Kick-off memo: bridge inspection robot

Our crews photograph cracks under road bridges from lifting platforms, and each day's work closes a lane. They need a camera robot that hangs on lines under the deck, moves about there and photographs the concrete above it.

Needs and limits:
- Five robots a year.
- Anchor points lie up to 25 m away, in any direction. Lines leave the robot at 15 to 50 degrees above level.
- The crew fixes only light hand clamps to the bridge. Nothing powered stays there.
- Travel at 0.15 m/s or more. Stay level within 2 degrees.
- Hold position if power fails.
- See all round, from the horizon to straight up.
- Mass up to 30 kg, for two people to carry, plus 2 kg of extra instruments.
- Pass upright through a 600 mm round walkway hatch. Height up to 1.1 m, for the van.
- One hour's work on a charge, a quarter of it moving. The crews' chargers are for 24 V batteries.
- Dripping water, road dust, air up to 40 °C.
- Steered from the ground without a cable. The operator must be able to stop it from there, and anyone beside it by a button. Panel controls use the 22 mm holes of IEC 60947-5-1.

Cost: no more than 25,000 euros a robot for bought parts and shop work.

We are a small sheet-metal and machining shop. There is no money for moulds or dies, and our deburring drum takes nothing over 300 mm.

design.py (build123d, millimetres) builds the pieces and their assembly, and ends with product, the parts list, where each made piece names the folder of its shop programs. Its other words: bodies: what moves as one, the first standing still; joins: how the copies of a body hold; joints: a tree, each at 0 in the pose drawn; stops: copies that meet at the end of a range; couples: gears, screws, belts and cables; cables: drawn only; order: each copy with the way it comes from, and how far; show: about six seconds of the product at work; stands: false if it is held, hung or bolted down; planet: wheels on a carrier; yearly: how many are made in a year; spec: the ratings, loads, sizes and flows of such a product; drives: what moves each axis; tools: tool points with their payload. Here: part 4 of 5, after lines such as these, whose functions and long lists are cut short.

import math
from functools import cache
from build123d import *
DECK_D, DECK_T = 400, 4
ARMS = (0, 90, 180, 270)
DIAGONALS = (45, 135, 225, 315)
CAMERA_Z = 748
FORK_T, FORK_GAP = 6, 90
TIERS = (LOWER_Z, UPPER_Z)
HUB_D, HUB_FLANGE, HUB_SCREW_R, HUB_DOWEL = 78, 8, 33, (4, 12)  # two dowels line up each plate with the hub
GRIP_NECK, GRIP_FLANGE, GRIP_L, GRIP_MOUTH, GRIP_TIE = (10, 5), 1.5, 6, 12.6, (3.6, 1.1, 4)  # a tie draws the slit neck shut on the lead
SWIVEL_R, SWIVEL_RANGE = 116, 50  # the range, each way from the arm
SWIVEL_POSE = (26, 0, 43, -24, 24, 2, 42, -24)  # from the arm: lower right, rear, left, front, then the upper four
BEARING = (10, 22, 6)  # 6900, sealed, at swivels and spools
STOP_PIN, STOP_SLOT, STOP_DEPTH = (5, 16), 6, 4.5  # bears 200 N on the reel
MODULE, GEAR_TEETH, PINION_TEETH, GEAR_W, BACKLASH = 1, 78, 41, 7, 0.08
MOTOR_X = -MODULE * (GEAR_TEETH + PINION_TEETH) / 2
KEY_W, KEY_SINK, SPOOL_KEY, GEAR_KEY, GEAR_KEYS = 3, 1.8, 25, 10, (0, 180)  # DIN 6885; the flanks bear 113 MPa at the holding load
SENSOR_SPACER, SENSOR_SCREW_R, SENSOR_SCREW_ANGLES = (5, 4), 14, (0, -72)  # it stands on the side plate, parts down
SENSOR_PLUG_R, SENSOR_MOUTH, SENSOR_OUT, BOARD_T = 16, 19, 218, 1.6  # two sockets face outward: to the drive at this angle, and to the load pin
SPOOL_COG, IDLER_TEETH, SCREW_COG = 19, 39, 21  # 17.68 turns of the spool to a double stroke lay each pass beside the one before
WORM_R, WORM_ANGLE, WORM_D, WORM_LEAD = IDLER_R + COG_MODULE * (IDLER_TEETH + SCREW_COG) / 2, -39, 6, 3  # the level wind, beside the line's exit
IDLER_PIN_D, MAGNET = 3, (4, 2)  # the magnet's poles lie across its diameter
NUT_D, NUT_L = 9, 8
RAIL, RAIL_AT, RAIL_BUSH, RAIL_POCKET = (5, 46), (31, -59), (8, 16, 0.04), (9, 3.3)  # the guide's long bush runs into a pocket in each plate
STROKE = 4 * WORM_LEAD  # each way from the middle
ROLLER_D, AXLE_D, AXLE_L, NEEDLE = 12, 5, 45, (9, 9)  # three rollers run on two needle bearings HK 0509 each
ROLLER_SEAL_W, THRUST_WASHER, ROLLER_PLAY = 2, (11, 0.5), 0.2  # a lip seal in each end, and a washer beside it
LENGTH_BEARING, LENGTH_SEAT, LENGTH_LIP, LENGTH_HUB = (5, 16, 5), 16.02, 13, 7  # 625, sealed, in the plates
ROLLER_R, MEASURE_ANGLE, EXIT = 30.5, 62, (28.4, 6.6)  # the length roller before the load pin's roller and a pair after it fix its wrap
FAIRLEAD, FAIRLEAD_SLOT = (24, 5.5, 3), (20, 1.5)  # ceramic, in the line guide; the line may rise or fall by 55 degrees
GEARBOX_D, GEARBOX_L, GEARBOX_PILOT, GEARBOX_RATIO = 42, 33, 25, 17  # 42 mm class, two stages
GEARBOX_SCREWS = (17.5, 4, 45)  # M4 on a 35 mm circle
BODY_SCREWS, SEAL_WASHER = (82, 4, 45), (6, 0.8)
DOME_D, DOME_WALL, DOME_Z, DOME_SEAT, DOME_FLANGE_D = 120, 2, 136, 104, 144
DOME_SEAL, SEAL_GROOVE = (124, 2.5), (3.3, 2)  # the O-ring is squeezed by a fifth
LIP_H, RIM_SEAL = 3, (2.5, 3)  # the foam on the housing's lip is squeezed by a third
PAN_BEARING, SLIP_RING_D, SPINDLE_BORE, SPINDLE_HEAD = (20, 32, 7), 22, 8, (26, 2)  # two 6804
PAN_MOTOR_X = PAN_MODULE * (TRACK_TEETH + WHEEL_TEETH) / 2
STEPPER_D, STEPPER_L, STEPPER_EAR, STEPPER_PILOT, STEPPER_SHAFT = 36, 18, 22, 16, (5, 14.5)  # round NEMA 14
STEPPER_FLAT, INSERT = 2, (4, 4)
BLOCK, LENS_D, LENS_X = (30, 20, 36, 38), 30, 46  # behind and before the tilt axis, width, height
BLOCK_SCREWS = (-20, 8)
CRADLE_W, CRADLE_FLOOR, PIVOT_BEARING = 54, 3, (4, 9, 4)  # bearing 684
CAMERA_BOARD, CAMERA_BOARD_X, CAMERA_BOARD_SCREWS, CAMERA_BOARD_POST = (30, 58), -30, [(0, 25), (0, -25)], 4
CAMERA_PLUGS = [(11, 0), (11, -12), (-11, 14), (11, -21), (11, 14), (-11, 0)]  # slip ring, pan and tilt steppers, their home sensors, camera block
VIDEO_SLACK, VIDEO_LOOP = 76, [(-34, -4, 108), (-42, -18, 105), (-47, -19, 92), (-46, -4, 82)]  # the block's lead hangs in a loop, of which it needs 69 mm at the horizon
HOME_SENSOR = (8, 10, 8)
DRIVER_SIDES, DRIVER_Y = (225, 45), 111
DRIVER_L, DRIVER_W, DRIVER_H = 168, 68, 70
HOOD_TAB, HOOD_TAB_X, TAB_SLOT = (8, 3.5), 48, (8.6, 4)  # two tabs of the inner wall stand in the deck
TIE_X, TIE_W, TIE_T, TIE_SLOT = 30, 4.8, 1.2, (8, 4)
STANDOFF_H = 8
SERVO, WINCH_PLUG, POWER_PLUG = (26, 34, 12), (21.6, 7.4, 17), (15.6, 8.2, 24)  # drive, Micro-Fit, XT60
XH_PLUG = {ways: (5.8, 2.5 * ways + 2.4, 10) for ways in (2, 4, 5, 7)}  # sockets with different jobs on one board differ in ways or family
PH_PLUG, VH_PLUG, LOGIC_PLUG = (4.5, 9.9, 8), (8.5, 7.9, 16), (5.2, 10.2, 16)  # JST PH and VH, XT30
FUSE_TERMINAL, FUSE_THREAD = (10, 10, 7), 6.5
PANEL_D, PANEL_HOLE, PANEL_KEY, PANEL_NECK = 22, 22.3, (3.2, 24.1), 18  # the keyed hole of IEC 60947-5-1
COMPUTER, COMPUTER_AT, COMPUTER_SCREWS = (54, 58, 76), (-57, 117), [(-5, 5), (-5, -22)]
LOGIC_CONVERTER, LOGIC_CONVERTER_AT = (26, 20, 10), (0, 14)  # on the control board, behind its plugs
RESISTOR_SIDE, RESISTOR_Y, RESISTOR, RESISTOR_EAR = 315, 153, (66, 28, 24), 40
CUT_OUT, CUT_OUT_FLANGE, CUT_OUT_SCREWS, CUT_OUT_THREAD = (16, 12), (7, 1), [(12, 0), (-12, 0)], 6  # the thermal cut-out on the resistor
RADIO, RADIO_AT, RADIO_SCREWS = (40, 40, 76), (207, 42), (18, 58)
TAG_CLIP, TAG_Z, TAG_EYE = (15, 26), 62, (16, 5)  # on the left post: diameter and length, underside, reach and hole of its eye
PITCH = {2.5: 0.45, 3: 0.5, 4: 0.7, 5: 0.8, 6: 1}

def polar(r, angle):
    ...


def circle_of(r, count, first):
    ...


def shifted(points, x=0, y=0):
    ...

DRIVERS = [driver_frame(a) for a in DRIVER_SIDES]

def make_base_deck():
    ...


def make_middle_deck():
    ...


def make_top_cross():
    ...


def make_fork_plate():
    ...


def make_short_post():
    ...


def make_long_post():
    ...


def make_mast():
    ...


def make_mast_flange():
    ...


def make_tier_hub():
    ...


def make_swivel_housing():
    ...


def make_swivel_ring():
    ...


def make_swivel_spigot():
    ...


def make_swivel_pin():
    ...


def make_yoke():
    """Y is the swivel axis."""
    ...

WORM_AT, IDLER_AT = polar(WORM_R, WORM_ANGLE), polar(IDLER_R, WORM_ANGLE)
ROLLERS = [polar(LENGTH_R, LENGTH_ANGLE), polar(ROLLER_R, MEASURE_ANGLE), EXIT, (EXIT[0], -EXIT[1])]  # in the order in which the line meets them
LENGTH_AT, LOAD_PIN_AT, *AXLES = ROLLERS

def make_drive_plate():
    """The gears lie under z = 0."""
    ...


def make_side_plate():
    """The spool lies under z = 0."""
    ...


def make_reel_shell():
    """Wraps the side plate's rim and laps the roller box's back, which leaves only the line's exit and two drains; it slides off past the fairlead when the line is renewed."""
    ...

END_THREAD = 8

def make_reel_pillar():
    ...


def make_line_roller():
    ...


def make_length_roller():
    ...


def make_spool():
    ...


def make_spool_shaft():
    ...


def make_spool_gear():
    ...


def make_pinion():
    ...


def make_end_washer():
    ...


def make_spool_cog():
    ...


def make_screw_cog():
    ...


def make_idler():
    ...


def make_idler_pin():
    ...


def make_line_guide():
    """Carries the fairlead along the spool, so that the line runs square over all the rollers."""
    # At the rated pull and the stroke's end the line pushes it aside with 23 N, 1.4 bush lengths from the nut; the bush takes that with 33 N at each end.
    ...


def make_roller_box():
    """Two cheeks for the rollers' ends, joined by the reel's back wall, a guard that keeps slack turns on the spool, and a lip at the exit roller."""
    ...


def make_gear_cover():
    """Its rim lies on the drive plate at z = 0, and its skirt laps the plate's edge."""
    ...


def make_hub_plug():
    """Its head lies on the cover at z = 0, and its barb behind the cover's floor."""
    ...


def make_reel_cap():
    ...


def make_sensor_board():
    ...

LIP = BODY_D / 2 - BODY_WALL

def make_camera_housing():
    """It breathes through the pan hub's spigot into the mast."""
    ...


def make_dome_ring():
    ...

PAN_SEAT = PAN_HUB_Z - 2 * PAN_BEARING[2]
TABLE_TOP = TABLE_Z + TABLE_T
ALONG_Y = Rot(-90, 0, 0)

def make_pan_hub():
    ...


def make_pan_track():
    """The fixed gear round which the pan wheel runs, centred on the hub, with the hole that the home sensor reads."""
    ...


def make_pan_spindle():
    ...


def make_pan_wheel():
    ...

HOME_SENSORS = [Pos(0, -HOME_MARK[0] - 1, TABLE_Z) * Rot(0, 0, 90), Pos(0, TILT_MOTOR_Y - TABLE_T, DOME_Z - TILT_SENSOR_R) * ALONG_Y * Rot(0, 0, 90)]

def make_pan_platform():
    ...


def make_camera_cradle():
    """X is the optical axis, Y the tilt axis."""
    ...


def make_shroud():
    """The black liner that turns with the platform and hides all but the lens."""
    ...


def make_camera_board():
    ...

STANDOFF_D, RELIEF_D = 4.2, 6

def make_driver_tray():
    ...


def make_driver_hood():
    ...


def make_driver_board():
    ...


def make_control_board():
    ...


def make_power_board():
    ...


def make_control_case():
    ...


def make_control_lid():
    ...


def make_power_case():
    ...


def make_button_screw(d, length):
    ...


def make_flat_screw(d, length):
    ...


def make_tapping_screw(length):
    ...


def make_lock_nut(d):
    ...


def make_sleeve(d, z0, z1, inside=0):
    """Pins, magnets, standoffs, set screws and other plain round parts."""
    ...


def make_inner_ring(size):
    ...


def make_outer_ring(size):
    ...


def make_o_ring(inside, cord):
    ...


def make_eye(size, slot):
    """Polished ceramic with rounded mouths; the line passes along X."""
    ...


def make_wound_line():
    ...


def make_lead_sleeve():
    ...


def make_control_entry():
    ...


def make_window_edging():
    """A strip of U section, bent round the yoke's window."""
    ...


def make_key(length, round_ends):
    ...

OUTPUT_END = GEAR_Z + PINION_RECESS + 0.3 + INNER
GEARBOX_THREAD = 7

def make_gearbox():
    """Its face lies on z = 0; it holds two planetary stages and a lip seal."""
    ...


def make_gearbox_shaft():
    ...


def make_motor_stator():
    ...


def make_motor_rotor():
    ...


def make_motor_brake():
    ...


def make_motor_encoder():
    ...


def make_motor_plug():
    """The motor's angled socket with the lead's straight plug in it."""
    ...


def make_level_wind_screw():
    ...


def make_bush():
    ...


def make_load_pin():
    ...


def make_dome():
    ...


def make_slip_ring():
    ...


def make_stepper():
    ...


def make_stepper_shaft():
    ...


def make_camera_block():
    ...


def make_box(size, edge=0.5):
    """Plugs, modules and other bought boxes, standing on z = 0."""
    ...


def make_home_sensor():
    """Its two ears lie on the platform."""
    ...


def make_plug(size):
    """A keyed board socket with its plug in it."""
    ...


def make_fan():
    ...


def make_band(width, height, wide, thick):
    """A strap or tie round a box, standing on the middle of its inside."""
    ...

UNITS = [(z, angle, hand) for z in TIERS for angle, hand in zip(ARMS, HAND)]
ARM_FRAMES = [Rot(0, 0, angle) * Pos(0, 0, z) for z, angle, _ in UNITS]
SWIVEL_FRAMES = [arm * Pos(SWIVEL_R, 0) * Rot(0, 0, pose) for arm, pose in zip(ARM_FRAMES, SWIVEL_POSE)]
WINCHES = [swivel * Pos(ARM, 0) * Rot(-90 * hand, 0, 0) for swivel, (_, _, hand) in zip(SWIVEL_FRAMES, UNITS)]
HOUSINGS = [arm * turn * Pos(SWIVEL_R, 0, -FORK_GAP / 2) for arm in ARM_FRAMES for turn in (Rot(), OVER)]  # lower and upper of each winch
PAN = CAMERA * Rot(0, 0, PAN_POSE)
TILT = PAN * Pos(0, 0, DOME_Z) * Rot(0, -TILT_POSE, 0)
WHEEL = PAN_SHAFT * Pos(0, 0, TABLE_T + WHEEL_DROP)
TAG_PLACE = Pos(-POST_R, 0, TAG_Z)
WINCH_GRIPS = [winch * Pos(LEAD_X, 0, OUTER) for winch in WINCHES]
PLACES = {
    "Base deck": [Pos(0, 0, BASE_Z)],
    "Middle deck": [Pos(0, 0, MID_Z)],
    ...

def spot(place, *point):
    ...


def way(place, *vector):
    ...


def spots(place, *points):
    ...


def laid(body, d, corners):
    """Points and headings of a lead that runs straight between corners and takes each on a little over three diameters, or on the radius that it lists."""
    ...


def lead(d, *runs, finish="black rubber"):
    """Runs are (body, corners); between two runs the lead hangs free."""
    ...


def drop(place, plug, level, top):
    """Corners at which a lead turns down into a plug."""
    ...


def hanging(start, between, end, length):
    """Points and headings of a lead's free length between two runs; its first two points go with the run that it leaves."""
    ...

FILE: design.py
def camera_leads():
    board = TABLE_TOP + CAMERA_BOARD_POST + BOARD_T
    slip, pan, tilt, pan_home, tilt_home, video = shifted(CAMERA_PLUGS, CAMERA_BOARD_X)
    pan_sensor, tilt_sensor = (spots(PAN * place, (0, 0, HOME_SENSOR[2]), (0, 0, HOME_SENSOR[2] + 8)) for place in HOME_SENSORS)
    on_block, on_board = laid("tilt", 2, spots(TILT, (-BLOCK[0], 0, 0), (-BLOCK[0] - 3, 0, 0))), laid("pan", 2, drop(PAN, video, board + 8, board))
    return [
        lead(3, ("pan", spots(PAN, (0, 0, PAN_SEAT + 6), (0, 0, 78)) + drop(PAN, slip, 78, board))),
        lead(3, ("pan", drop(PAN, pan, 88, board)[::-1] + drop(PAN, (PAN_MOTOR_X, pan[1]), 88, TABLE_TOP + STEPPER_L))),
        lead(3, ("pan", drop(PAN, tilt, 84, board)[::-1] + spots(PAN, (-28, 42, 108), (-28, 42, DOME_Z), (-STEPPER_D / 2, 42, DOME_Z)))),
        lead(1.5, ("pan", pan_sensor + drop(PAN, pan_home, 70, board))),
        lead(1.5, ("pan", tilt_sensor + spots(PAN, (tilt_home[0], 44, 100)) + drop(PAN, tilt_home, 76, board))),
        {"d": 2, "finish": "black rubber", "through": on_block + hanging(on_block[-1], spots(PAN, *VIDEO_LOOP), on_board[0], VIDEO_SLACK) + on_board},
    ]


TAG_KNOT = spot(TAG_PLACE, -TAG_EYE[0] - TAG_EYE[1] - 1, 0, TAG_CLIP[1] / 2)
TAG_LINES = [lead(1.5, ("frame", [TAG_KNOT, (x, 0, 40, 100), (-226, y, 2)]), finish="white cord") for x, y in ((-219, 1), (-209, -1))]


# ================================================================ pieces, bodies and joints
ALU, HARD_ALU, SHEET_ALU, STAINLESS = "aluminium 6061-T6", "aluminium 7075-T6", "aluminium 5052-H32", "stainless steel 303"
SILVER, GREY, DARK, BLACK = "aluminium", "#85877f anodised aluminium", "#3a3c3c anodised aluminium", "#232426 anodised aluminium"
MADE = {
    "Base deck": (SHEET_ALU, GREY), "Middle deck": (SHEET_ALU, DARK), "Top cross": (ALU, GREY), "Fork plate": (ALU, BLACK),
    "Short post": (ALU, SILVER), "Long post": (ALU, SILVER), "Mast": (ALU, SILVER), "Mast flange": (ALU, BLACK), "Tier hub": (ALU, BLACK),
    "Swivel housing": (ALU, SILVER), "Swivel ring": (ALU, SILVER), "Swivel spigot": (ALU, GREY), "Swivel pin": (STAINLESS, "stainless steel"), "Yoke": (ALU, BLACK),
    "Drive plate": (ALU, SILVER), "Side plate": (ALU, SILVER), "Reel shell": (SHEET_ALU, SILVER),
    "Reel pillar": (ALU, SILVER), "Reel cap": (ALU, SILVER), "Spool": (HARD_ALU, SILVER),
    "Spool shaft": (STAINLESS, "stainless steel"), "Spool gear": (HARD_ALU, SILVER), "Pinion": (STAINLESS, "stainless steel"), "End washer": (STAINLESS, "stainless steel"),
    "Gear cover": ("PA12", "#2b3796 plastic"), "Line guide": (ALU, SILVER), "Spool cog": ("brass C360", "brass"), "Screw cog": ("brass C360", "brass"),
    "Idler": ("acetal (POM)", "white plastic"), "Idler pin": (STAINLESS, "stainless steel"), "Line roller": (HARD_ALU, SILVER), "Length roller": (HARD_ALU, SILVER),
    "Roller box": ("PA12", "#b9b9b9 plastic"), "Sensor board": ("FR4", "green plastic"),
    "Camera housing": ("PA12", "#e9e9e2 paint"), "Dome ring": ("PA12", "#e9e9e2 paint"), "Pan hub": (ALU, SILVER), "Pan track": (ALU, SILVER), "Pan spindle": (ALU, SILVER),
    "Pan platform": ("PA12", "black plastic"), "Pan wheel": ("brass C360", "brass"), "Camera cradle": ("PA12", "black plastic"), "Shroud": ("PA12", "black plastic"), "Camera board": ("FR4", "green plastic"),
    "Driver tray": (SHEET_ALU, "#d9d9d2 paint"), "Driver hood": (SHEET_ALU, "#d9d9d2 paint"), "Driver board": ("FR4", "green plastic"),
    "Control case": ("PA12", "black plastic"), "Control lid": (SHEET_ALU, DARK), "Control board": ("FR4", "green plastic"),
    "Power case": ("PA12", "black plastic"), "Power lid": (SHEET_ALU, DARK), "Power board": ("FR4", "green plastic"), "Radio shelf": (SHEET_ALU, DARK), "Pack stop": (SHEET_ALU, DARK),
}
# Machine screws are stainless, and those without a lock nut are set with medium thread locker.
STANDARD = {
    "Base screw": "ISO7380 M6x16", "Cross screw": "ISO10642 M6x16", "Foot screw": "ISO7380 M5x18", "Foot nut": "ISO7040 M5", "Sleeve screw": "ISO10642 M3x8",
    "Hub screw": "ISO7380 M5x14", "Housing screw": "ISO7380 M4x16", "Ring screw": "ISO7380 M4x20", "Plate screw": "ISO7380 M5x12",
    "Pillar screw": "ISO10642 M3x12", "End screw": "ISO10642 M3x10", "Gearbox screw": "ISO10642 M4x12", "Cover screw": "ISO7380 M3x18",
    "Cap screw": "ISO7380 M3x20", "Sensor screw": "ISO7380 M2.5x10", "Camera screw": "ISO7380 M5x16", "Dome ring screw": "TAPPING 2.9x13",
    "Dome screw": "TAPPING 2.9x9.5", "Track screw": "ISO10642 M3x8", "Stepper insert": "INSERT M3x4", "Stepper screw": "ISO7380 M3x6", "Block screw": "ISO7380 M3x6",
    "Shell screw": "ISO7380 M3x6", "Flag screw": "ISO7380 M3x6", "Slip ring screw": "ISO7380 M3x8",
    "Camera board screw": "TAPPING 2.9x9.5", "Shroud screw": "TAPPING 2.9x9.5", "Tray screw": "ISO7380 M4x6", "Driver board screw": "ISO7380 M3x6",
    "Fan screw": "ISO7380 M3x16", "Fan nut": "ISO10511 M3", "Case screw": "ISO7380 M4x8", "Case board screw": "TAPPING 2.9x9.5", "Lid screw": "TAPPING 2.9x9.5",
    "Computer screw": "ISO7380 M4x10", "Pack screw": "ISO7380 M4x10", "Ear screw": "ISO7380 M4x6", "Shelf screw": "ISO7380 M4x8", "Radio screw": "ISO7380 M4x10",
    "Attitude screw": "ISO7380 M3x8", "Swivel bearing outer": "BEARING 6900", "Swivel bearing inner": "BEARING 6900", "Spool bearing outer": "BEARING 6900",
    "Spool bearing inner": "BEARING 6900", "Pan bearing outer": "BEARING 6804", "Pan bearing inner": "BEARING 6804", "Tilt bearing outer": "BEARING 684",
    "Tilt bearing inner": "BEARING 684", "Hub dowel": "ISO2338 4x12", "Stop screw": "ISO7380 M4x6", "Tilt pin": "ISO2338 4x16",
    "Encoder magnet": "MAGNET 4x2", "Wheel set screw": "ISO4026 M3x4", "Cradle insert": "INSERT M3x4", "Cradle set screw": "ISO4026 M3x6",
    "Standoff": "STANDOFF M3x8", "Fuse screw": "ISO7380 M5x6", "Cut-out screw": "ISO7380 M3x6",
}


def thread(d, start, end, pitch=None, male=False):
    return {"male": male, "d": d, "pitch": pitch or PITCH[d], "from": start, "to": end}


def unit(name, finish, material, grams, *threads):
    return {"bought": name, "finish": finish, "material": material, "grams": grams, **({"threads": threads} if threads else {})}


GEAR_MOTOR = f"planetary gearbox {GEARBOX_RATIO}:1 with flat brushless motor 24 V 100 W, spring brake 0.4 N m, battery-free multi-turn absolute encoder and 11-way plug"
LEVEL_WIND = "self-reversing lead screw 6 x 3, 24 mm stroke, with knurled follower nut"
LENGTH_BALLS = "sealed stainless ball bearing 625-2RS, 5 x 16 x 5"
STEPPER = "stepper motor NEMA 14 round 5 V 0.3 A 0.06 N m"
SLIP_RING = "capsule slip ring 22 mm, 12 ways 2 A"
XT60, XH = "XT60 socket and plug 60 A", "JST XH socket and plug {} ways 3 A"
PANEL_THREAD = thread(PANEL_D, (0, 0, 0), (0, 0, -12), 1, male=True)
BOUGHT = {
    "Gearbox": unit(GEAR_MOTOR, "black paint", "steel", 170, *[thread(4, (x, y, 0), (x, y, GEARBOX_THREAD)) for x, y in circle_of(*GEARBOX_SCREWS)]),
    "Gearbox shaft": unit(GEAR_MOTOR, "steel", "steel", 60, thread(3, (0, 0, OUTPUT_END), (0, 0, OUTPUT_END + END_THREAD))),
    "Motor stator": unit(GEAR_MOTOR, "black paint", "steel", 100),
    "Motor rotor": unit(GEAR_MOTOR, "steel", "steel", 50),
    "Motor brake": unit(GEAR_MOTOR, "black paint", "steel", 65),
    "Motor encoder": unit(GEAR_MOTOR, "black plastic", "ABS", 16),
    "Motor plug": unit(GEAR_MOTOR, "black plastic", "PA6", 8),
    "Stop pin": unit("hardened stainless dowel pin ISO 8734 5 x 16", "stainless steel", "stainless steel 420", 2.4),
    "Level-wind screw": unit(LEVEL_WIND, "stainless steel", "stainless steel", 8),
    "Level-wind nut": unit(LEVEL_WIND, "brass", "brass", 2),
    "Bush": unit("flanged polymer plain bearing 4 x 5.5 x 6", "grey plastic", "PA6", 0.2),
    "Spool key": unit("parallel key DIN 6885 A 3 x 3 x 25", "stainless steel", "stainless steel", 1.7),
    "Gear key": unit("parallel key DIN 6885 B 3 x 3 x 10", "stainless steel", "stainless steel", 0.7),
    "Wound line": unit("braided polyethylene cord 0.9 mm, 1500 N, 30 m, with a spliced outer eye", "#8a8a6c cord", "cord", 20),
    "Load pin": unit("hardened strain-gauge load pin 5 x 45 with keeper flag, 1000 N, 1 mV/V", "stainless steel", "stainless steel 420", 8),
    "Roller axle": unit("hardened stainless dowel pin ISO 8734 5 x 45", "stainless steel", "stainless steel 420", 6.8),
    "Roller bearing": unit("stainless drawn-cup needle bearing HK 0509, 5 x 9 x 9, greased for life", "stainless steel", "stainless steel 420", 2),
    "Roller seal": unit("lip seal G 5 x 9 x 2 for drawn cups", "black rubber", "rubber NBR", 0.2),
    "Thrust washer": unit("PTFE thrust washer 5 x 11 x 0.5", "white plastic", "PTFE", 0.08),
    "Length axle": unit("non-magnetic stainless dowel pin ISO 2338 5 x 45", "stainless steel", "stainless steel 303", 6.9),
    "Length bearing outer": unit(LENGTH_BALLS, "stainless steel", "stainless steel 420", 3.6),
    "Length bearing inner": unit(LENGTH_BALLS, "stainless steel", "stainless steel 420", 1.2),
    "Guide rail": unit("hardened and ground stainless shaft 5 x 46", "stainless steel", "stainless steel 420", 7),
    "Guide bush": unit("oiled sintered bronze plain bearing 5 x 8 x 16", "bronze", "sintered bronze", 3.3),
    "Fairlead": unit("polished ceramic slot eyelet 24 x 5.5 x 3", "#c8c8c4 plastic", "ceramic", 1),
    "Sensor spacer": unit("aluminium spacer 2.7 x 5 x 4", "aluminium", "aluminium", 0.15),
    "Dome": unit("smoked polycarbonate camera dome 120 mm", "#26242c clear", "PC", 85),
    "Dome seal": unit("O-ring 124 x 2.5, silicone 50 Shore A", "black rubber", "silicone", 2.3),
    "Rim seal": unit("self-adhesive closed-cell EPDM foam strip 2.5 x 3", "black foam", "foam", 0.5),
    "Seal washer": unit("nylon sealing washer 3 x 6 x 0.8", "white plastic", "PA6", 0.02),
    "Slip ring stator": unit(SLIP_RING, "black plastic", "ABS", 18),
    "Slip ring rotor": unit(SLIP_RING, "black plastic", "ABS", 4),
    "Stepper": unit(STEPPER, "steel", "steel", 72),
    "Stepper shaft": unit(STEPPER, "steel", "steel", 4),
    "Home sensor": unit("reflective optical sensor 5 V", "black plastic", "ABS", 1),
    "Camera block": unit("zoom camera block 10x, 5 V 3 W", "black plastic", "ABS", 110, *[thread(3, (x, 0, -BLOCK[3] / 2), (x, 0, 5 - BLOCK[3] / 2)) for x in BLOCK_SCREWS]),
    "Servo drive": unit("board-mount servo drive 24 V 5 A, 15 A peak, CAN, RS-485 encoder and torque-off inputs", "blue paint", "aluminium", 18),
    "Winch plug": unit("Micro-Fit 3.0 socket and plug 12 ways 8.5 A", "black plastic", "PA6", 5),
    "Driver power plug": unit(XT60, "yellow plastic", "PA6", 7),
    "Power plug": unit(XT60, "yellow plastic", "PA6", 7),
    "Output plug": unit("XT60 female socket and male plug 60 A", "yellow plastic", "PA6", 7),
    "Driver signal plug": unit(XH.format(5), "white plastic", "PA6", 1),
    "Control plug": unit(XH.format(5), "white plastic", "PA6", 1),
    "Power signal plug": unit(XH.format(7), "white plastic", "PA6", 1.4),
    "Computer plug": unit(XH.format(4), "white plastic", "PA6", 1),
    "Panel plug": unit(XH.format(4), "white plastic", "PA6", 1),
    "Fan plug": unit(XH.format(2), "white plastic", "PA6", 0.5),
    "Attitude plug": unit("JST PH socket and plug 4 ways 2 A", "white plastic", "PA6", 0.5),
    "Resistor plug": unit("JST VH socket and plug 2 ways 10 A", "white plastic", "PA6", 1.5),
    "Logic plug": unit("XT30 socket and plug 15 A", "yellow plastic", "PA6", 2),
    "Logic converter": unit("board-mount step-down converter 16 to 36 V in, 12 V 3 A out, 95 %, full load to 70 C", "black plastic", "ABS", 12),
    "Contactor": unit("automotive board relay 24 V coil, 70 A", "black plastic", "PA6", 38),
    "Receiver plug": unit("JST PH socket and plug 4 ways 2 A", "white plastic", "PA6", 0.5),
    "Cut-out plug": unit(XH.format(2), "white plastic", "PA6", 0.5),
    "Main fuse": unit("bolt-down MIDI fuse 40 A 58 V", "green plastic", "copper", 4),
    "Fuse terminal": unit("solder-in screw terminal M5, 9 pins, 85 A", "zinc steel", "brass", 5, thread(5, (0, 0, FUSE_TERMINAL[2]), (0, 0, FUSE_TERMINAL[2] - FUSE_THREAD))),
    "Main switch": unit("selector switch head 22 mm, 24 V", "black plastic", "PA6", 18, PANEL_THREAD),
    "Stop button": unit("emergency stop button head 22 mm, 24 V", "red plastic", "PA6", 25, PANEL_THREAD),
    "Panel nut": unit("panel ring nut M22 x 1", "black plastic", "PA6", 1.5, thread(PANEL_D, (0, 0, 0), (0, 0, -4), 1)),
    "Contact block": unit("clip-on contact block for 22 mm heads, 24 V 3 A", "grey plastic", "PA6", 18),
    "Control entry": unit("self-adhesive slit foam cable entry strip 62 x 10 x 5", "black foam", "foam", 0.3),
    "Power entry": unit("self-adhesive slit foam cable entry strip 112 x 10 x 5", "black foam", "foam", 0.5),
    "Lead bush": unit("split rubber grommet 16 x 11", "black rubber", "rubber EPDM", 1.8),
    "Lead grip": unit("split rubber strain-relief grommet 16 x 7 with neck", "black rubber", "rubber EPDM", 1.3),
    "Hub plug": unit("rubber blanking plug for a 22 mm hole", "#55586a rubber", "rubber EPDM", 1.3),
    "Grip tie": {**unit("cable tie 3.6 x 100", "black plastic", "PA6", 0.25), "flexible": True},
    "Window edging": {**unit("adhesive-lined nylon grommet strip for an 8 mm edge, 110 long", "black plastic", "PA6", 1.5), "flexible": True},
    "Deck bush": unit("split rubber grommet 22 x 18", "black rubber", "rubber EPDM", 1.2),
    "Small bush": unit("split rubber grommet 9 x 4", "black rubber", "rubber EPDM", 0.5),
    "Port bush": unit("split rubber grommet 22 x 18", "black rubber", "rubber EPDM", 1.2),
    "Lead sleeve": unit("split silicone edge grommet 7 x 4 x 4", "black rubber", "silicone", 0.1),
    "Tag clip": unit("snap-on nylon clip with eye for 12 mm bar", "black plastic", "PA6", 3),
    "Fan": unit("fan 50 x 50 x 10, 24 V 1 W", "black plastic", "PBT-GF30", 18),
    "Case tie": {**unit("cable tie 4.8 x 370", "black plastic", "PA6", 2), "flexible": True},
    "Mast tie": {**unit("cable tie 4.8 x 200", "black plastic", "PA6", 1), "flexible": True},
    "Lead tie": {**unit("cable tie 4.8 x 120", "black plastic", "PA6", 0.6), "flexible": True},
    "Pack strap": {**unit("hook-and-loop strap 16 x 400", "#6a6c66 fabric", "fabric", 6), "flexible": True},
    "Motor pack": unit("lithium-ion battery 24 V 150 Wh 40 A with protection, thermistor and XT60 socket", "black plastic", "ABS", 1050),
    "Logic pack": unit("lithium-ion battery 24 V 60 Wh in a hard case with switch, protection, thermistor and XT60 socket", "#1c1f25 plastic", "ABS", 450),
    "Pack plug": unit("XT60 plug 60 A", "yellow plastic", "PA6", 4),
    "Pack pad": unit("self-adhesive foam pad 80 x 50 x 3", "black foam", "foam", 1),
    "Pack spacer": unit("nylon spacer 4.5 x 9 x 4", "white plastic", "PA6", 0.2),
    "Brake resistor": unit("aluminium-clad resistor 4.7 ohm 100 W", "#a5a262 paint", "aluminium", 90,
                           *[thread(3, (x, y, RESISTOR[2]), (x, y, RESISTOR[2] - CUT_OUT_THREAD)) for x, y in CUT_OUT_SCREWS]),
    "Thermal cut-out": unit("sealed bimetal thermal cut-out, opens at 80 C, reset by hand, 48 V 3 A", "black plastic", "bakelite", 6),
    "Stop receiver": unit("fail-safe radio emergency stop receiver 24 V 2 W, 10 to 36 V, two force-guided contacts 2 A", "#1c1f25 plastic", "ASA", 85),
    "Computer": unit("fanless computer 12 V 10 W with network switch", "#45424a paint", "aluminium", 260, *[thread(4, (x, y, 0), (x, y, 8)) for x, y in COMPUTER_SCREWS]),
    "Radio": unit("wireless network bridge 12 V 4 W", "white plastic", "ASA", 80, *[thread(4, (RADIO[0] / 2, 0, z), (RADIO[0] / 2 - 8, 0, z)) for z in RADIO_SCREWS]),
    "Attitude sensor": unit("attitude sensor 5 V, CAN", "#b9b9b9 paint", "aluminium", 16),
}


def copies(*names):
    return [f"{name}-{n + 1}" for name in names for n in range(len(PLACES[name]))]


def share(k, *names, of=len(UNITS)):
    """The copies that belong to the k-th of several like units."""
    return [f"{name}-{n + 1}" for name in names for each in [len(PLACES[name]) // of] for n in range(k * each, (k + 1) * each)]


def one(k, name, n=0):
    return share(k, name)[n]


def put(what, place=Pos(), heading=(0, 0, 1), travel=40, **how):
    return {"put": what, "from": way(place, *heading), "travel": travel, **how}


def each(what, heading=(0, 0, 1), travel=25):
    """One step a copy, along a heading in the copy's own coordinates."""
    return [put([copy], PLACES[name][int(n) - 1], heading, travel) for copy in what for name, _, n in [copy.rpartition("-")]]


def together(what, heading=(0, 0, 1), travel=25):
    """One step for copies that come the same way as the first."""
    return {**each(what[:1], heading, travel)[0], "put": what}


DOWN = (0, 0, -1)
REDUCTION = GEAR_TEETH / PINION_TEETH
MOTOR_TORQUE, MOTOR_RPM, EFFICIENCY = 0.18, 4800, 0.88
LINE_PULL, LINE_HOLD = 250, 500  # robot and payload load each of eight lines at 15 degrees with 116 N; the brake alone holds 630 N
# The load roller's wrap is 84 degrees at any fill and rise, so its pin bears 1.34 times the tension. The drives stop above the rated pull, a sixth of the line's strength,
# and below 10 N, before the line goes slack; they keep to the counted turns between a full spool and the last ten.
# Line length is counted on the length roller, from the spliced eye at the fairlead; the motor's encoder checks it for slip and keeps it while the robot is off.
ROLLER_NAMES = ("length roller", "load roller", "exit roller", "keeper")
WINCH_TORQUE = round(MOTOR_TORQUE * GEARBOX_RATIO * REDUCTION * EFFICIENCY, 1)  # 250 N on the full spool
WINCH_SPEED = round(MOTOR_RPM * 6 / GEARBOX_RATIO / REDUCTION)  # 0.25 m/s on the half-full spool


def on_pin(k, j, *names):
    """The copies that belong to the j-th roller of a winch, of those that run on a pin."""
    pins = len(ROLLERS) - 1
    return share(k * pins + j - 1, *names, of=len(UNITS) * pins)


def roller(k, j):
    return on_pin(k, j, "Line roller", "Roller bearing", "Roller seal") if j else share(k, "Length roller", "Length axle", "Length bearing inner", "Encoder magnet")


def winch_bodies(k):
    return {
        f"winch {k + 1}": share(k, "Yoke", "Swivel pin", "Swivel bearing inner", "Stop pin", "Drive plate", "Side plate", "Plate screw", "Reel pillar", "Pillar screw", "Spool bearing outer",
                                "Gearbox", "Motor stator", "Motor brake", "Motor encoder", "Gearbox screw", "Gear cover", "Hub plug", "Cover screw", "Bush", "Idler pin", "Load pin", "Flag screw",
                                "Motor plug", "Window edging", "Roller box", "Guide rail", "Roller axle", "Reel shell", "Shell screw", "Reel cap", "Lead sleeve", "Cap screw", "Sensor spacer",
                                "Sensor board", "Sensor screw", "Length bearing outer", "Thrust washer") + [f"Lead grip-{k + 1}", f"Grip tie-{k + 1}"],
        f"spool {k + 1}": share(k, "Spool", "Wound line", "Spool shaft", "Spool key", "Gear key", "Spool bearing inner", "Spool gear", "Spool cog")
        + [one(k, name) for name in ("End washer", "End screw")],
        f"pinion {k + 1}": share(k, "Gearbox shaft", "Pinion") + [one(k, name, 1) for name in ("End washer", "End screw")],
        f"rotor {k + 1}": share(k, "Motor rotor"),
        f"idler {k + 1}": share(k, "Idler"),
        f"level-wind screw {k + 1}": share(k, "Level-wind screw", "Screw cog"),
        f"line guide {k + 1}": share(k, "Level-wind nut", "Line guide", "Guide bush", "Fairlead"),
        **{f"{name} {k + 1}": roller(k, j) for j, name in enumerate(ROLLER_NAMES)},
    }


def winch_joins(k):
    pressed = [
        *zip(share(k, "Swivel bearing outer"), share(k, "Swivel housing")),
        *zip(share(k, "Swivel bearing inner"), share(k, "Swivel pin")),  # a push fit, kept against the pin's collar by the balls
        *[(pin, one(k, "Yoke")) for pin in share(k, "Swivel pin", "Stop pin")],
        *zip(share(k, "Bush"), share(k, "Drive plate", "Side plate")), *[(ring, one(k, "Spool shaft")) for ring in share(k, "Spool bearing inner")],
        *zip(share(k, "Spool cog", "Screw cog"), share(k, "Spool shaft", "Level-wind screw")), share(k, "Idler pin", "Side plate"), share(k, "Level-wind nut", "Line guide"),
        *[(axle, one(k, "Drive plate")) for axle in share(k, "Roller axle", "Guide rail")], *[(ring, roller(k, j)[0]) for j in range(1, len(ROLLERS)) for ring in roller(k, j)[1:]],
        *[(ring, one(k, "Length axle")) for ring in share(k, "Length bearing inner")], share(k, "Guide bush", "Line guide"), share(k, "Hub plug", "Gear cover")]
    glued = [share(k, "Encoder magnet", "Length axle"), share(k, "Length roller", "Length axle"), share(k, "Fairlead", "Line guide"), share(k, "Lead sleeve", "Side plate"),
             (one(k, "Spool bearing outer"), one(k, "Drive plate")), (one(k, "Length bearing outer", 1), one(k, "Drive plate"))]
    return [*[[*pair, "press"] for pair in pressed], *[[*pair, "glue"] for pair in glued], [*share(k, "Wound line", "Spool"), "linked"]]


def swivel_range(k):
    return [-SWIVEL_RANGE - SWIVEL_POSE[k], SWIVEL_RANGE - SWIVEL_POSE[k]]


def winch_joints(k):
    frame, winch = WINCHES[k], f"winch {k + 1}"
    axes = {"spool": (0, 0), "pinion": (MOTOR_X, 0), "rotor": (MOTOR_X, 0), "idler": IDLER_AT, "level-wind screw": WORM_AT, **dict(zip(ROLLER_NAMES, ROLLERS))}
    return [
        {"name": f"swivel {k + 1}", "type": "hinge", "on": "frame", "moves": winch, "at": SWIVEL_FRAMES[k].position, "axis": (0, 0, 1), "range": swivel_range(k), "holds_by": "load"},
        *[{"name": f"{name} {k + 1}", "type": "hinge", "on": winch, "moves": f"{name} {k + 1}", "at": spot(frame, *at), "axis": way(frame, 0, 0, 1)} for name, at in axes.items()],
        {"name": f"line guide {k + 1}", "type": "slide", "on": winch, "moves": f"line guide {k + 1}", "at": spot(frame, *WORM_AT), "axis": way(frame, 0, 0, 1), "range": [-STROKE, STROKE]}]


def winch_stops(k):
    housing = one(k, "Swivel housing", UNITS[k][2] < 0)
    return [*[{"joint": f"swivel {k + 1}", "at": end, "between": [one(k, "Stop pin"), housing]} for end in swivel_range(k)],
            # The crossed thread turns the nut back a quarter of a millimetre before it meets a bush
            *[{"joint": f"line guide {k + 1}", "at": end, "between": [one(k, "Level-wind nut"), bush]} for end, bush in zip((-STROKE, STROKE), share(k, "Bush"))]]


def winch_couples(k):
    couple = lambda follows, drive, ratio, between, **how: {"follows": f"{follows} {k + 1}", "drive": f"{drive} {k + 1}", "ratio": ratio, "between": between, **how}
    return [couple("pinion", "spool", -REDUCTION, share(k, "Pinion", "Spool gear")),
            couple("rotor", "pinion", GEARBOX_RATIO, share(k, "Motor rotor", "Gearbox shaft"), unit=True),
            couple("idler", "spool", -SPOOL_COG / IDLER_TEETH, share(k, "Idler", "Spool cog")),
            couple("level-wind screw", "idler", -IDLER_TEETH / SCREW_COG, share(k, "Screw cog", "Idler")),
            couple("line guide", "level-wind screw", -WORM_LEAD / 360, share(k, "Level-wind nut", "Level-wind screw"), unit=True)]  # one stroke of the to and fro


# ================================================================ order of assembly
def group(name, *steps):
    return {"group": name, "steps": steps}


def winch_steps(k):
    frame, n = WINCHES[k], k + 1
    cap_side = lambda what, travel=50: put(what, frame, travel=travel)
    gear_side = lambda what, travel=25: put(what, frame, DOWN, travel)
    bearing = lambda j: [one(k, "Spool bearing outer", j), one(k, "Spool bearing inner", j)]
    screws, rollers = share(k, "Plate screw"), [f"@{name} {n}" for name in ROLLER_NAMES]
    sideways = lambda j, heading, travel: [put(what, frame, heading, travel) for what in ([rollers[j]], on_pin(k, j, "Thrust washer"))]
    length_bearing = lambda j: [one(k, "Length bearing outer", j), one(k, "Length bearing inner", j)]
    housings = [step for j in (0, 1) for place in [HOUSINGS[2 * k + j]] for step in (
        group(f"housing {2 * k + j + 1}", {"put": [one(k, "Swivel housing", j)]}, put([one(k, "Swivel bearing outer", j), one(k, "Swivel bearing inner", j)], place, travel=15)),
        put([f"@housing {2 * k + j + 1}"], place, DOWN, 25))]
    return group(
        f"winch {n}", {"put": share(k, "Drive plate")}, cap_side([one(k, "Bush"), *share(k, "Reel pillar", "Guide rail")]), gear_side(share(k, "Pillar screw")),
        group(f"yoke {n}", {"put": share(k, "Yoke")}, *each(share(k, "Swivel pin", "Stop pin")), *each(share(k, "Window edging"), (-1, 0, 0))),
        cap_side([f"@yoke {n}"]), gear_side(screws[:2]), cap_side(length_bearing(1), 10),  # its inner ring is backed through the plate when the axle goes in
        group(f"spool {n}", {"put": share(k, "Spool shaft")}, gear_side(bearing(1), 60), put(share(k, "Spool key"), frame, (1, 0, 0), 10), gear_side(share(k, "Spool"), 60),
              gear_side(bearing(0)), gear_side(share(k, "Gear key"))), cap_side([f"@spool {n}"], 75),
        group(rollers[0][1:], {"put": share(k, "Length axle")}, cap_side(share(k, "Length roller")), cap_side(length_bearing(0), 10)),
        *[group(rollers[j][1:], {"put": roller(k, j)[:1]}, *each(roller(k, j)[1:], travel=14)) for j in range(1, len(ROLLERS))],
        group(f"rollers {n}", {"put": share(k, "Roller box")}, *sideways(2, (0, -1, 0), 50), *sideways(3, (0, -1, 0), 50), cap_side(share(k, "Roller axle")),
              {"put": rollers[:1], "path": [-way(frame, *LENGTH_AT), way(frame, 0, 0, 50)]}), cap_side([f"@rollers {n}"], 60), *sideways(1, (*polar(1, MEASURE_ANGLE), 0), 20),
        group(f"guide {n}", {"put": share(k, "Line guide")}, cap_side(share(k, "Guide bush"), 15), *each(share(k, "Fairlead"), (1, 0, 0), 10)),
        group(f"level wind {n}", {"put": share(k, "Level-wind screw", "Level-wind nut")}, gear_side([f"@guide {n}"], 40)), cap_side([f"@level wind {n}"], 70),
        group(f"side {n}", {"put": share(k, "Side plate")}, gear_side([one(k, "Bush", 1)])), cap_side([f"@side {n}"], 30), cap_side(screws[2:] + share(k, "Load pin")),
        cap_side(share(k, "Flag screw")), {"put": share(k, "Wound line"), "in_place": "wound"}, cap_side(share(k, "Reel shell"), 60), *each(share(k, "Shell screw")),
        cap_side(share(k, "Gearbox", "Gearbox shaft", "Motor stator", "Motor rotor", "Motor brake", "Motor encoder", "Motor plug"), 70), gear_side(share(k, "Gearbox screw")),
        gear_side(share(k, "Spool gear")), gear_side(share(k, "Pinion")), gear_side(share(k, "End washer")), gear_side(share(k, "End screw")),
        gear_side(share(k, "Gear cover")), gear_side(share(k, "Cover screw", "Hub plug")),
        cap_side(share(k, "Spool cog", "Screw cog"), 15), cap_side(share(k, "Idler", "Encoder magnet"), 15), cap_side(share(k, "Idler pin", "Sensor spacer", "Lead sleeve"), 20),
        cap_side(share(k, "Sensor board")), cap_side(share(k, "Sensor screw")), cap_side(share(k, "Reel cap")), cap_side(share(k, "Cap screw")), *housings)


def sleeve_steps(j):
    screws = share(j, "Sleeve screw", of=4)
    return [together(screws[n::len(DIAGONALS)]) for n in range(len(DIAGONALS))]


def tier_steps(tier, under, over):
    """Hub and plates go on the mast as one; then each winch slides in by itself."""
    units, half = range(4 * tier, 4 * tier + 4), lambda name, top: share(2 * tier + top, name, of=4)
    rings, screws = (copies(name) for name in (("Swivel spigot", "Housing screw"), ("Swivel ring", "Ring screw"))[tier])
    return [group(f"tier {tier + 1}", {"put": [f"Tier hub-{tier + 1}"]}, *[step for top, plate in enumerate((under, over)) for step in (
                together(half("Hub dowel", top), DOWN), put([plate], heading=(0, 0, 2 * top - 1)), together(half("Hub screw", top)))]),
            put([f"@tier {tier + 1}"], travel=CAMERA_Z - TIERS[tier] + FORK_GAP), *sleeve_steps(tier + 1),
            *([] if tier else [together(copies("Cross screw", "Small bush"))]),
            *[step for k in units for step in (winch_steps(k), put([f"@winch {k + 1}"], ARM_FRAMES[k], (1, 0, 0), 130))],
            *each(rings, DOWN, 15), *map(together, zip(screws[::2], screws[1::2]))]


def driver_steps(j):
    own = lambda *names: share(j, *names, of=len(DRIVERS))
    return [group(f"tray {j + 1}", {"put": own("Driver tray")}, together(own("Standoff"), DOWN), together(own("Fan")), together(own("Fan screw")), together(own("Fan nut"), travel=8)),
            put([f"@tray {j + 1}"]), together(own("Tray screw")),
            group(f"driver {j + 1}", {"put": own("Driver board")}, put(own("Servo drive", "Winch plug", "Driver power plug", "Driver signal plug", "Fan plug"))),
            put([f"@driver {j + 1}"], travel=80), together(own("Driver board screw"))]

def camera_steps():
    motors = lambda j: [together(share(j, "Stepper", "Stepper shaft", of=2), DOWN, 17), together(share(j, "Stepper screw", of=2), travel=10)]
    return [
        group("platform", {"put": ["Pan platform-1"]}, *each(copies("Stepper insert"), travel=10), *motors(0),
              put(["Pan wheel-1"], WHEEL), *each(["Wheel set screw-1", *copies("Home sensor"), "Camera board-1"]), together(copies("Camera board screw"))),
        group("camera", {"put": ["Pan hub-1"]}, *[put(share(j, "Pan bearing outer", "Pan bearing inner", of=2)) for j in (0, 1)], put(["Pan track-1"]), together(copies("Track screw")),
              put(["@platform"]), put(["Pan spindle-1"]), put(copies("Slip ring stator", "Slip ring rotor"), heading=DOWN, travel=50), together(copies("Slip ring screw")),
              group("block", {"put": ["Camera cradle-1"]}, *each(["Cradle insert-1", "Camera block-1"], travel=45), together(copies("Block screw"))), put(["@block"], travel=70), *motors(1),
              *each(["Cradle set screw-1"], travel=10),
              # The tilt bearing is pressed on its pin at the bench, by the inner ring; then the outer ring is pushed into the post as the pin slips into its glue.
              group("pivot", {"put": ["Tilt pin-1"]}, together(copies("Tilt bearing outer", "Tilt bearing inner"), DOWN)), put(["@pivot"], TILT * ALONG_Y, DOWN, 25),
              put(["Shroud-1"], travel=130), together(copies("Shroud screw"))),
        put(["Camera housing-1"]), put(["@camera"], travel=110), together(copies("Camera screw")),
        group("dome", {"put": ["Dome ring-1"]}, put(["Dome seal-1", "Rim seal-1"], heading=DOWN), put(["Dome-1"], heading=DOWN, travel=120), together(copies("Dome screw"))),
        put(["@dome"], travel=120), together(copies("Seal washer")), together(copies("Dome ring screw"))]


CONTROL_PARTS = [*copies("Computer plug", "Control plug", "Attitude plug", "Logic plug", "Logic converter"), "Power signal plug-1"]
POWER_PARTS = [*copies("Power plug", "Output plug", "Resistor plug", "Panel plug", "Receiver plug", "Cut-out plug", "Contactor", "Fuse terminal"), "Power signal plug-2"]
ORDER = [
    {"put": ["Base deck-1"]}, put(copies("Short post", "Pack stop", "Brake resistor", "Stop receiver")), together(copies("Base screw")), together(copies("Ear screw", "Stop screw")),
    put(["Thermal cut-out-1"]), together(copies("Cut-out screw")),
    put(["Motor pack-1"]), put(["Pack pad-1"], heading=(1, 0, 0)), put(["Motor pack-2"], travel=70), {"put": copies("Pack strap"), "in_place": "tied"}, put(["Tag clip-1"], travel=60),
    put(["Radio shelf-1"]), together(copies("Shelf screw")), put(["Radio-1"], travel=80), together(copies("Radio screw")),
    group("deck", {"put": ["Middle deck-1"]}, put(["Computer-1"]), together(copies("Computer screw")), together(copies("Deck bush")),
          together(copies("Pack spacer")), *each(["Logic pack-1"]), together(copies("Pack screw")),
          put(["Mast flange-1"]), together(copies("Foot screw")), together(copies("Foot nut")), put(["Mast-1"]), *sleeve_steps(0), *each(copies("Lead bush", "Port bush")),
          *driver_steps(0), *driver_steps(1),
          put(copies("Control case", "Power case")), together(copies("Case screw")),
          group("control", {"put": ["Control board-1"]}, put(CONTROL_PARTS)), put(["@control"], travel=80),
          group("power", {"put": ["Power board-1"]}, put(POWER_PARTS), put(copies("Main fuse")), together(copies("Fuse screw"))), put(["@power"], travel=90), together(copies("Case board screw")),
          *each(["Stop button-1"]), *each(["Panel nut-2", "Contact block-2"], DOWN)),
    put(["@deck"], travel=80), put(copies("Long post")), together(copies("Pack plug"), travel=12),
    # The leads of the two cases are plugged and tied before their lids go on.
    {"put": copies("Lead tie"), "in_place": "tied"},
    group("switches", {"put": ["Power lid-1"]}, put(["Main switch-1"]), put(["Panel nut-1", "Power entry-1"], heading=DOWN), put(["Contact block-1"], heading=DOWN)),
    put(["@switches"], travel=60), group("lid", {"put": ["Control lid-1"]}, put(["Control entry-1"], heading=DOWN)), put(["@lid"]), together(copies("Lid screw")),
    *tier_steps(0, "Top cross-1", "Fork plate-1"), put(["Attitude sensor-1"]), together(copies("Attitude screw")), {"put": copies("Mast tie"), "in_place": "tied"},
    *tier_steps(1, "Fork plate-2", "Fork plate-3"),
    group("head", {"put": ["Mast flange-2"]}, *camera_steps()), put(["@head"]), *sleeve_steps(3),
    # The winch leads are drawn in from the open driver boards, motor plug first, through the bare 16 mm holes. Then the grips are opened over each lead at its two marks,
    # pushed home and tied; the hoods close last.
    *[{"put": [grip], "path": [way(place, 0, 0, GRIP_L + 0.2), way(place, -30, 0, 0)]} for grip, place in zip(copies("Lead grip"), WINCH_GRIPS)],
    *each(copies("Lead grip")[len(WINCH_GRIPS):], travel=10), {"put": copies("Grip tie"), "in_place": "tied"},
    *[{"put": [hood], "path": [(0, 0, DRIVER_H + HOOD_TAB[1]), way(driver, 0, 2 * DRIVER_Y, 0)]} for hood, driver in zip(copies("Driver hood"), DRIVERS)],
    {"put": copies("Case tie"), "in_place": "tied"},
]

EIGHT = range(len(UNITS))
SOLDERED = [*[(part, f"Driver board-{j + 1}") for j in (0, 1) for part in share(j, "Servo drive", "Winch plug", "Driver power plug", "Driver signal plug", "Fan plug", of=2)],
            *[(part, "Control board-1") for part in CONTROL_PARTS], *[(part, "Power board-1") for part in POWER_PARTS]]
PRESSED = [*[(part, f"Driver tray-{j + 1}") for j in (0, 1) for part in share(j, "Standoff", of=2)], *[(part, f"Tier hub-{j + 1}") for j in (0, 1) for part in share(j, "Hub dowel", of=2)],
           *[(part, "Pan hub-1") for part in copies("Pan bearing outer")], *[(part, "Pan spindle-1") for part in copies("Pan bearing inner", "Pan platform")],
           *[(part, "Pan platform-1") for part in copies("Stepper insert")], ("Cradle insert-1", "Camera cradle-1"),
           *zip(copies("Lead grip"), copies("Side plate") + 4 * ["Top cross-1"] + 4 * ["Tier hub-2"]),
           *zip(copies("Lead bush", "Port bush", "Small bush"), 3 * ["Mast-1"] + ["Top cross-1", "Fork plate-1"]),
           *[(part, "Middle deck-1") for part in copies("Deck bush")], *zip(copies("Pack plug"), copies("Motor pack")),
           ("Tilt bearing outer-1", "Pan platform-1"), ("Tilt bearing inner-1", "Tilt pin-1")]
GLUED = [*[(part, "Pan platform-1") for part in copies("Home sensor")], ("Tilt pin-1", "Camera cradle-1"), ("Rim seal-1", "Dome ring-1"), ("Slip ring rotor-1", "Pan spindle-1"),
         ("Pack pad-1", "Motor pack-1"), *zip(copies("Control entry", "Power entry", "Window edging"), copies("Control lid", "Power lid", "Yoke"))]
CLIPPED = [*zip(copies("Contact block"), copies("Main switch", "Stop button")), ("Tag clip-1", f"Short post-{ARMS.index(180) + 1}")]
TIED = [*[(tie, other) for j in (0, 1) for tie in share(j, "Case tie", of=2) for other in (f"Driver hood-{j + 1}", "Middle deck-1")],
        *[(strap, other) for j in (0, 1) for strap in share(j, "Pack strap", of=2) for other in (f"Motor pack-{j + 1}", "Base deck-1")], *[(tie, "Mast-1") for tie in copies("Mast tie")],
        *[(tie, "Power case-1") for tie in copies("Lead tie")], *zip(copies("Grip tie"), copies("Lead grip"))]


def haul(right, rear, left, front, swing=0):
    """Degrees of line wound in on each side, in both tiers; the winches trail their lines."""
    return {**{f"spool {k + 1}": (right, rear, left, front)[k % 4] for k in EIGHT}, **{f"swivel {k + 1}": -swing * math.copysign(1, SWIVEL_POSE[k] - 10) for k in EIGHT}}


if __name__ == "__main__":
    assembly = Compound(children=[
        PLACES["Base deck"][0] * make_base_deck(),  # Base deck-1
        PLACES["Middle deck"][0] * make_middle_deck(),  # Middle deck-1
        PLACES["Top cross"][0] * make_top_cross(),  # Top cross-1
        *[place * make_fork_plate() for place in PLACES["Fork plate"]],  # Fork plate
        *[place * make_short_post() for place in PLACES["Short post"]],  # Short post
        *[place * make_long_post() for place in PLACES["Long post"]],  # Long post
        *[place * make_button_screw(6, 16) for place in PLACES["Base screw"]],  # Base screw
        *[place * make_flat_screw(6, 16) for place in PLACES["Cross screw"]],  # Cross screw
        PLACES["Mast"][0] * make_mast(),  # Mast-1
        *[place * make_mast_flange() for place in PLACES["Mast flange"]],  # Mast flange
        *[place * make_button_screw(5, 18) for place in PLACES["Foot screw"]],  # Foot screw
        *[place * make_lock_nut(5) for place in PLACES["Foot nut"]],  # Foot nut
        *[place * make_tier_hub() for place in PLACES["Tier hub"]],  # Tier hub
        *[place * make_flat_screw(3, 8) for place in PLACES["Sleeve screw"]],  # Sleeve screw
        *[place * make_button_screw(5, 14) for place in PLACES["Hub screw"]],  # Hub screw
        *[place * make_sleeve(HUB_DOWEL[0], 0, HUB_DOWEL[1]) for place in PLACES["Hub dowel"]],  # Hub dowel
        *[place * make_swivel_housing() for place in PLACES["Swivel housing"]],  # Swivel housing
        *[place * make_outer_ring(BEARING) for place in PLACES["Swivel bearing outer"]],  # Swivel bearing outer
        *[place * make_inner_ring(BEARING) for place in PLACES["Swivel bearing inner"]],  # Swivel bearing inner
        *[place * make_swivel_ring() for place in PLACES["Swivel ring"]],  # Swivel ring
        *[place * make_swivel_spigot() for place in PLACES["Swivel spigot"]],  # Swivel spigot
        *[place * make_button_screw(4, 16) for place in PLACES["Housing screw"]],  # Housing screw
        *[place * make_button_screw(4, 20) for place in PLACES["Ring screw"]],  # Ring screw
        *[place * make_yoke() for place in PLACES["Yoke"]],  # Yoke
        *[place * make_window_edging() for place in PLACES["Window edging"]],  # Window edging
        *[place * make_swivel_pin() for place in PLACES["Swivel pin"]],  # Swivel pin
        *[place * make_sleeve(STOP_PIN[0], 0, STOP_PIN[1]) for place in PLACES["Stop pin"]],  # Stop pin
        *[place * make_drive_plate() for place in PLACES["Drive plate"]],  # Drive plate
        *[place * make_side_plate() for place in PLACES["Side plate"]],  # Side plate
        *[place * make_button_screw(5, 12) for place in PLACES["Plate screw"]],  # Plate screw
        *[place * make_reel_shell() for place in PLACES["Reel shell"]],  # Reel shell
        *[place * make_button_screw(3, 6) for place in PLACES["Shell screw"]],  # Shell screw
        *[place * make_reel_pillar() for place in PLACES["Reel pillar"]],  # Reel pillar
        *[place * make_flat_screw(3, 12) for place in PLACES["Pillar screw"]],  # Pillar screw
        *[place * make_spool() for place in PLACES["Spool"]],  # Spool
        *[place * make_wound_line() for place in PLACES["Wound line"]],  # Wound line
        *[place * make_spool_shaft() for place in PLACES["Spool shaft"]],  # Spool shaft
        *[place * make_key(SPOOL_KEY, True) for place in PLACES["Spool key"]],  # Spool key
        *[place * make_key(GEAR_KEY, False) for place in PLACES["Gear key"]],  # Gear key
        *[place * make_outer_ring(BEARING) for place in PLACES["Spool bearing outer"]],  # Spool bearing outer
        *[place * make_inner_ring(BEARING) for place in PLACES["Spool bearing inner"]],  # Spool bearing inner
        *[place * make_spool_gear() for place in PLACES["Spool gear"]],  # Spool gear
        *[place * make_pinion() for place in PLACES["Pinion"]],  # Pinion
        *[place * make_end_washer() for place in PLACES["End washer"]],  # End washer
        *[place * make_flat_screw(3, 10) for place in PLACES["End screw"]],  # End screw
        *[place * make_gearbox() for place in PLACES["Gearbox"]],  # Gearbox
        *[place * make_gearbox_shaft() for place in PLACES["Gearbox shaft"]],  # Gearbox shaft
        *[place * make_motor_stator() for place in PLACES["Motor stator"]],  # Motor stator
        *[place * make_motor_rotor() for place in PLACES["Motor rotor"]],  # Motor rotor
        *[place * make_motor_brake() for place in PLACES["Motor brake"]],  # Motor brake
        *[place * make_motor_encoder() for place in PLACES["Motor encoder"]],  # Motor encoder
        *[place * make_motor_plug() for place in PLACES["Motor plug"]],  # Motor plug
        *[place * make_flat_screw(4, 12) for place in PLACES["Gearbox screw"]],  # Gearbox screw
        *[place * make_gear_cover() for place in PLACES["Gear cover"]],  # Gear cover
        *[place * make_hub_plug() for place in PLACES["Hub plug"]],  # Hub plug
        *[place * make_button_screw(3, 18) for place in PLACES["Cover screw"]],  # Cover screw
        *[place * make_level_wind_screw() for place in PLACES["Level-wind screw"]],  # Level-wind screw
        *[place * make_sleeve(NUT_D, -NUT_L / 2, NUT_L / 2, WORM_D + 0.1) for place in PLACES["Level-wind nut"]],  # Level-wind nut
        *[place * make_line_guide() for place in PLACES["Line guide"]],  # Line guide
        *[place * make_sleeve(RAIL[0], -RAIL[1] / 2, RAIL[1] / 2) for place in PLACES["Guide rail"]],  # Guide rail
        *[place * make_sleeve(RAIL_BUSH[0], -RAIL_BUSH[1] / 2, RAIL_BUSH[1] / 2, RAIL[0] + RAIL_BUSH[2]) for place in PLACES["Guide bush"]],  # Guide bush
        *[place * make_bush() for place in PLACES["Bush"]],  # Bush
        *[place * make_spool_cog() for place in PLACES["Spool cog"]],  # Spool cog
        *[place * make_screw_cog() for place in PLACES["Screw cog"]],  # Screw cog
        *[place * make_idler() for place in PLACES["Idler"]],  # Idler
        *[place * make_idler_pin() for place in PLACES["Idler pin"]],  # Idler pin
        *[place * make_length_roller() for place in PLACES["Length roller"]],  # Length roller
        *[place * make_sleeve(AXLE_D, 0, AXLE_L) for place in PLACES["Length axle"]],  # Length axle
        *[place * make_outer_ring(LENGTH_BEARING) for place in PLACES["Length bearing outer"]],  # Length bearing outer
        *[place * make_inner_ring(LENGTH_BEARING) for place in PLACES["Length bearing inner"]],  # Length bearing inner
        *[place * make_line_roller() for place in PLACES["Line roller"]],  # Line roller
        *[place * make_sleeve(NEEDLE[0], 0, NEEDLE[1], AXLE_D + 0.04) for place in PLACES["Roller bearing"]],  # Roller bearing
        *[place * make_sleeve(NEEDLE[0] + 0.1, 0, ROLLER_SEAL_W, AXLE_D) for place in PLACES["Roller seal"]],  # Roller seal
        *[place * make_sleeve(THRUST_WASHER[0], 0, THRUST_WASHER[1], AXLE_D + 0.2) for place in PLACES["Thrust washer"]],  # Thrust washer
        *[place * make_roller_box() for place in PLACES["Roller box"]],  # Roller box
        *[place * make_eye(FAIRLEAD, FAIRLEAD_SLOT) for place in PLACES["Fairlead"]],  # Fairlead
        *[place * make_load_pin() for place in PLACES["Load pin"]],  # Load pin
        *[place * make_button_screw(3, 6) for place in PLACES["Flag screw"]],  # Flag screw
        *[place * make_sleeve(AXLE_D, 0, AXLE_L) for place in PLACES["Roller axle"]],  # Roller axle
        *[place * make_sleeve(MAGNET[0], 0, MAGNET[1]) for place in PLACES["Encoder magnet"]],  # Encoder magnet
        *[place * make_reel_cap() for place in PLACES["Reel cap"]],  # Reel cap
        *[place * make_lead_sleeve() for place in PLACES["Lead sleeve"]],  # Lead sleeve
        *[place * make_button_screw(3, 20) for place in PLACES["Cap screw"]],  # Cap screw
        *[place * make_sensor_board() for place in PLACES["Sensor board"]],  # Sensor board
        *[place * make_sleeve(SENSOR_SPACER[0], 0, SENSOR_SPACER[1], 2.7) for place in PLACES["Sensor spacer"]],  # Sensor spacer
        *[place * make_button_screw(2.5, 10) for place in PLACES["Sensor screw"]],  # Sensor screw
        PLACES["Camera housing"][0] * make_camera_housing(),  # Camera housing-1
        *[place * make_button_screw(5, 16) for place in PLACES["Camera screw"]],  # Camera screw
        PLACES["Dome ring"][0] * make_dome_ring(),  # Dome ring-1
        PLACES["Rim seal"][0] * make_sleeve(2 * LIP - 0.2, 0, RIM_SEAL[1], 2 * (LIP - RIM_SEAL[0]) - 0.2),  # Rim seal-1
        *[place * make_sleeve(SEAL_WASHER[0], 0, SEAL_WASHER[1], 3) for place in PLACES["Seal washer"]],  # Seal washer
        *[place * make_tapping_screw(13) for place in PLACES["Dome ring screw"]],  # Dome ring screw
        PLACES["Dome"][0] * make_dome(),  # Dome-1
        PLACES["Dome seal"][0] * make_o_ring(*DOME_SEAL),  # Dome seal-1
        *[place * make_tapping_screw(9.5) for place in PLACES["Dome screw"]],  # Dome screw
        PLACES["Pan hub"][0] * make_pan_hub(),  # Pan hub-1
        *[place * make_outer_ring(PAN_BEARING) for place in PLACES["Pan bearing outer"]],  # Pan bearing outer
        *[place * make_inner_ring(PAN_BEARING) for place in PLACES["Pan bearing inner"]],  # Pan bearing inner
        PLACES["Pan track"][0] * make_pan_track(),  # Pan track-1
        *[place * make_flat_screw(3, 8) for place in PLACES["Track screw"]],  # Track screw
        PLACES["Slip ring stator"][0] * make_slip_ring(),  # Slip ring stator-1
        PLACES["Slip ring rotor"][0] * make_sleeve(SPINDLE_BORE - 0.1, PAN_SEAT - 6.1, PAN_SEAT + 6),  # Slip ring rotor-1
        *[place * make_button_screw(3, 8) for place in PLACES["Slip ring screw"]],  # Slip ring screw
        PLACES["Pan spindle"][0] * make_pan_spindle(),  # Pan spindle-1
        PLACES["Pan platform"][0] * make_pan_platform(),  # Pan platform-1
        *[place * make_home_sensor() for place in PLACES["Home sensor"]],  # Home sensor
        *[place * make_stepper() for place in PLACES["Stepper"]],  # Stepper
        *[place * make_stepper_shaft() for place in PLACES["Stepper shaft"]],  # Stepper shaft
        *[place * make_sleeve(INSERT[0], -INSERT[1], 0, 3) for place in PLACES["Stepper insert"]],  # Stepper insert
        *[place * make_button_screw(3, 6) for place in PLACES["Stepper screw"]],  # Stepper screw
        PLACES["Pan wheel"][0] * make_pan_wheel(),  # Pan wheel-1
        PLACES["Wheel set screw"][0] * make_sleeve(3, -4, 0),  # Wheel set screw-1
        PLACES["Camera cradle"][0] * make_camera_cradle(),  # Camera cradle-1
        PLACES["Cradle insert"][0] * make_sleeve(INSERT[0], -INSERT[1], 0, 3),  # Cradle insert-1
        PLACES["Cradle set screw"][0] * make_sleeve(3, -6, 0),  # Cradle set screw-1
        PLACES["Camera block"][0] * make_camera_block(),  # Camera block-1
        *[place * make_button_screw(3, 6) for place in PLACES["Block screw"]],  # Block screw
        PLACES["Tilt pin"][0] * make_sleeve(PIVOT_BEARING[0], 0, 16),  # Tilt pin-1
        PLACES["Tilt bearing outer"][0] * make_outer_ring(PIVOT_BEARING),  # Tilt bearing outer-1
        PLACES["Tilt bearing inner"][0] * make_inner_ring(PIVOT_BEARING),  # Tilt bearing inner-1
        PLACES["Camera board"][0] * make_camera_board(),  # Camera board-1
        *[place * make_tapping_screw(9.5) for place in PLACES["Camera board screw"]],  # Camera board screw
        PLACES["Shroud"][0] * make_shroud(),  # Shroud-1
        *[place * make_tapping_screw(9.5) for place in PLACES["Shroud screw"]],  # Shroud screw
        *[place * make_driver_tray() for place in PLACES["Driver tray"]],  # Driver tray
        *[place * make_button_screw(4, 6) for place in PLACES["Tray screw"]],  # Tray screw
        *[place * make_sleeve(STANDOFF_D, 0, STANDOFF_H, 3) for place in PLACES["Standoff"]],  # Standoff
        *[place * make_driver_board() for place in PLACES["Driver board"]],  # Driver board
        *[place * make_button_screw(3, 6) for place in PLACES["Driver board screw"]],  # Driver board screw
        *[place * make_box(SERVO) for place in PLACES["Servo drive"]],  # Servo drive
        *[place * make_plug(WINCH_PLUG) for place in PLACES["Winch plug"]],  # Winch plug
        *[place * make_plug(POWER_PLUG) for place in PLACES["Driver power plug"]],  # Driver power plug
        *[place * make_plug(XH_PLUG[5]) for place in PLACES["Driver signal plug"]],  # Driver signal plug
        *[place * make_plug(XH_PLUG[2]) for place in PLACES["Fan plug"]],  # Fan plug
        *[place * make_fan() for place in PLACES["Fan"]],  # Fan
        *[place * make_button_screw(3, 16) for place in PLACES["Fan screw"]],  # Fan screw
        *[place * make_lock_nut(3) for place in PLACES["Fan nut"]],  # Fan nut
        *[place * make_driver_hood() for place in PLACES["Driver hood"]],  # Driver hood
        *[place * make_band(DRIVER_W, DRIVER_H + DECK_T, TIE_W, TIE_T) for place in PLACES["Case tie"]],  # Case tie
        PLACES["Control case"][0] * make_control_case(),  # Control case-1
        PLACES["Control board"][0] * make_control_board(),  # Control board-1
        *[place * make_plug(XH_PLUG[5]) for place in PLACES["Control plug"]],  # Control plug
        PLACES["Computer plug"][0] * make_plug(XH_PLUG[4]),  # Computer plug-1
        PLACES["Attitude plug"][0] * make_plug(PH_PLUG),  # Attitude plug-1
        PLACES["Logic plug"][0] * make_plug(LOGIC_PLUG),  # Logic plug-1
        PLACES["Logic converter"][0] * make_box(LOGIC_CONVERTER),  # Logic converter-1
        PLACES["Control entry"][0] * make_control_entry(),  # Control entry-1
        PLACES["Control lid"][0] * make_control_lid(),  # Control lid-1
        PLACES["Power case"][0] * make_power_case(),  # Power case-1
        PLACES["Power board"][0] * make_power_board(),  # Power board-1
        *[place * make_plug(POWER_PLUG) for place in PLACES["Power plug"]],  # Power plug
        *[place * make_plug(POWER_PLUG) for place in PLACES["Output plug"]],  # Output plug
        *[place * make_plug(XH_PLUG[7]) for place in PLACES["Power signal plug"]],  # Power signal plug
        PLACES["Resistor plug"][0] * make_plug(VH_PLUG),  # Resistor plug-1
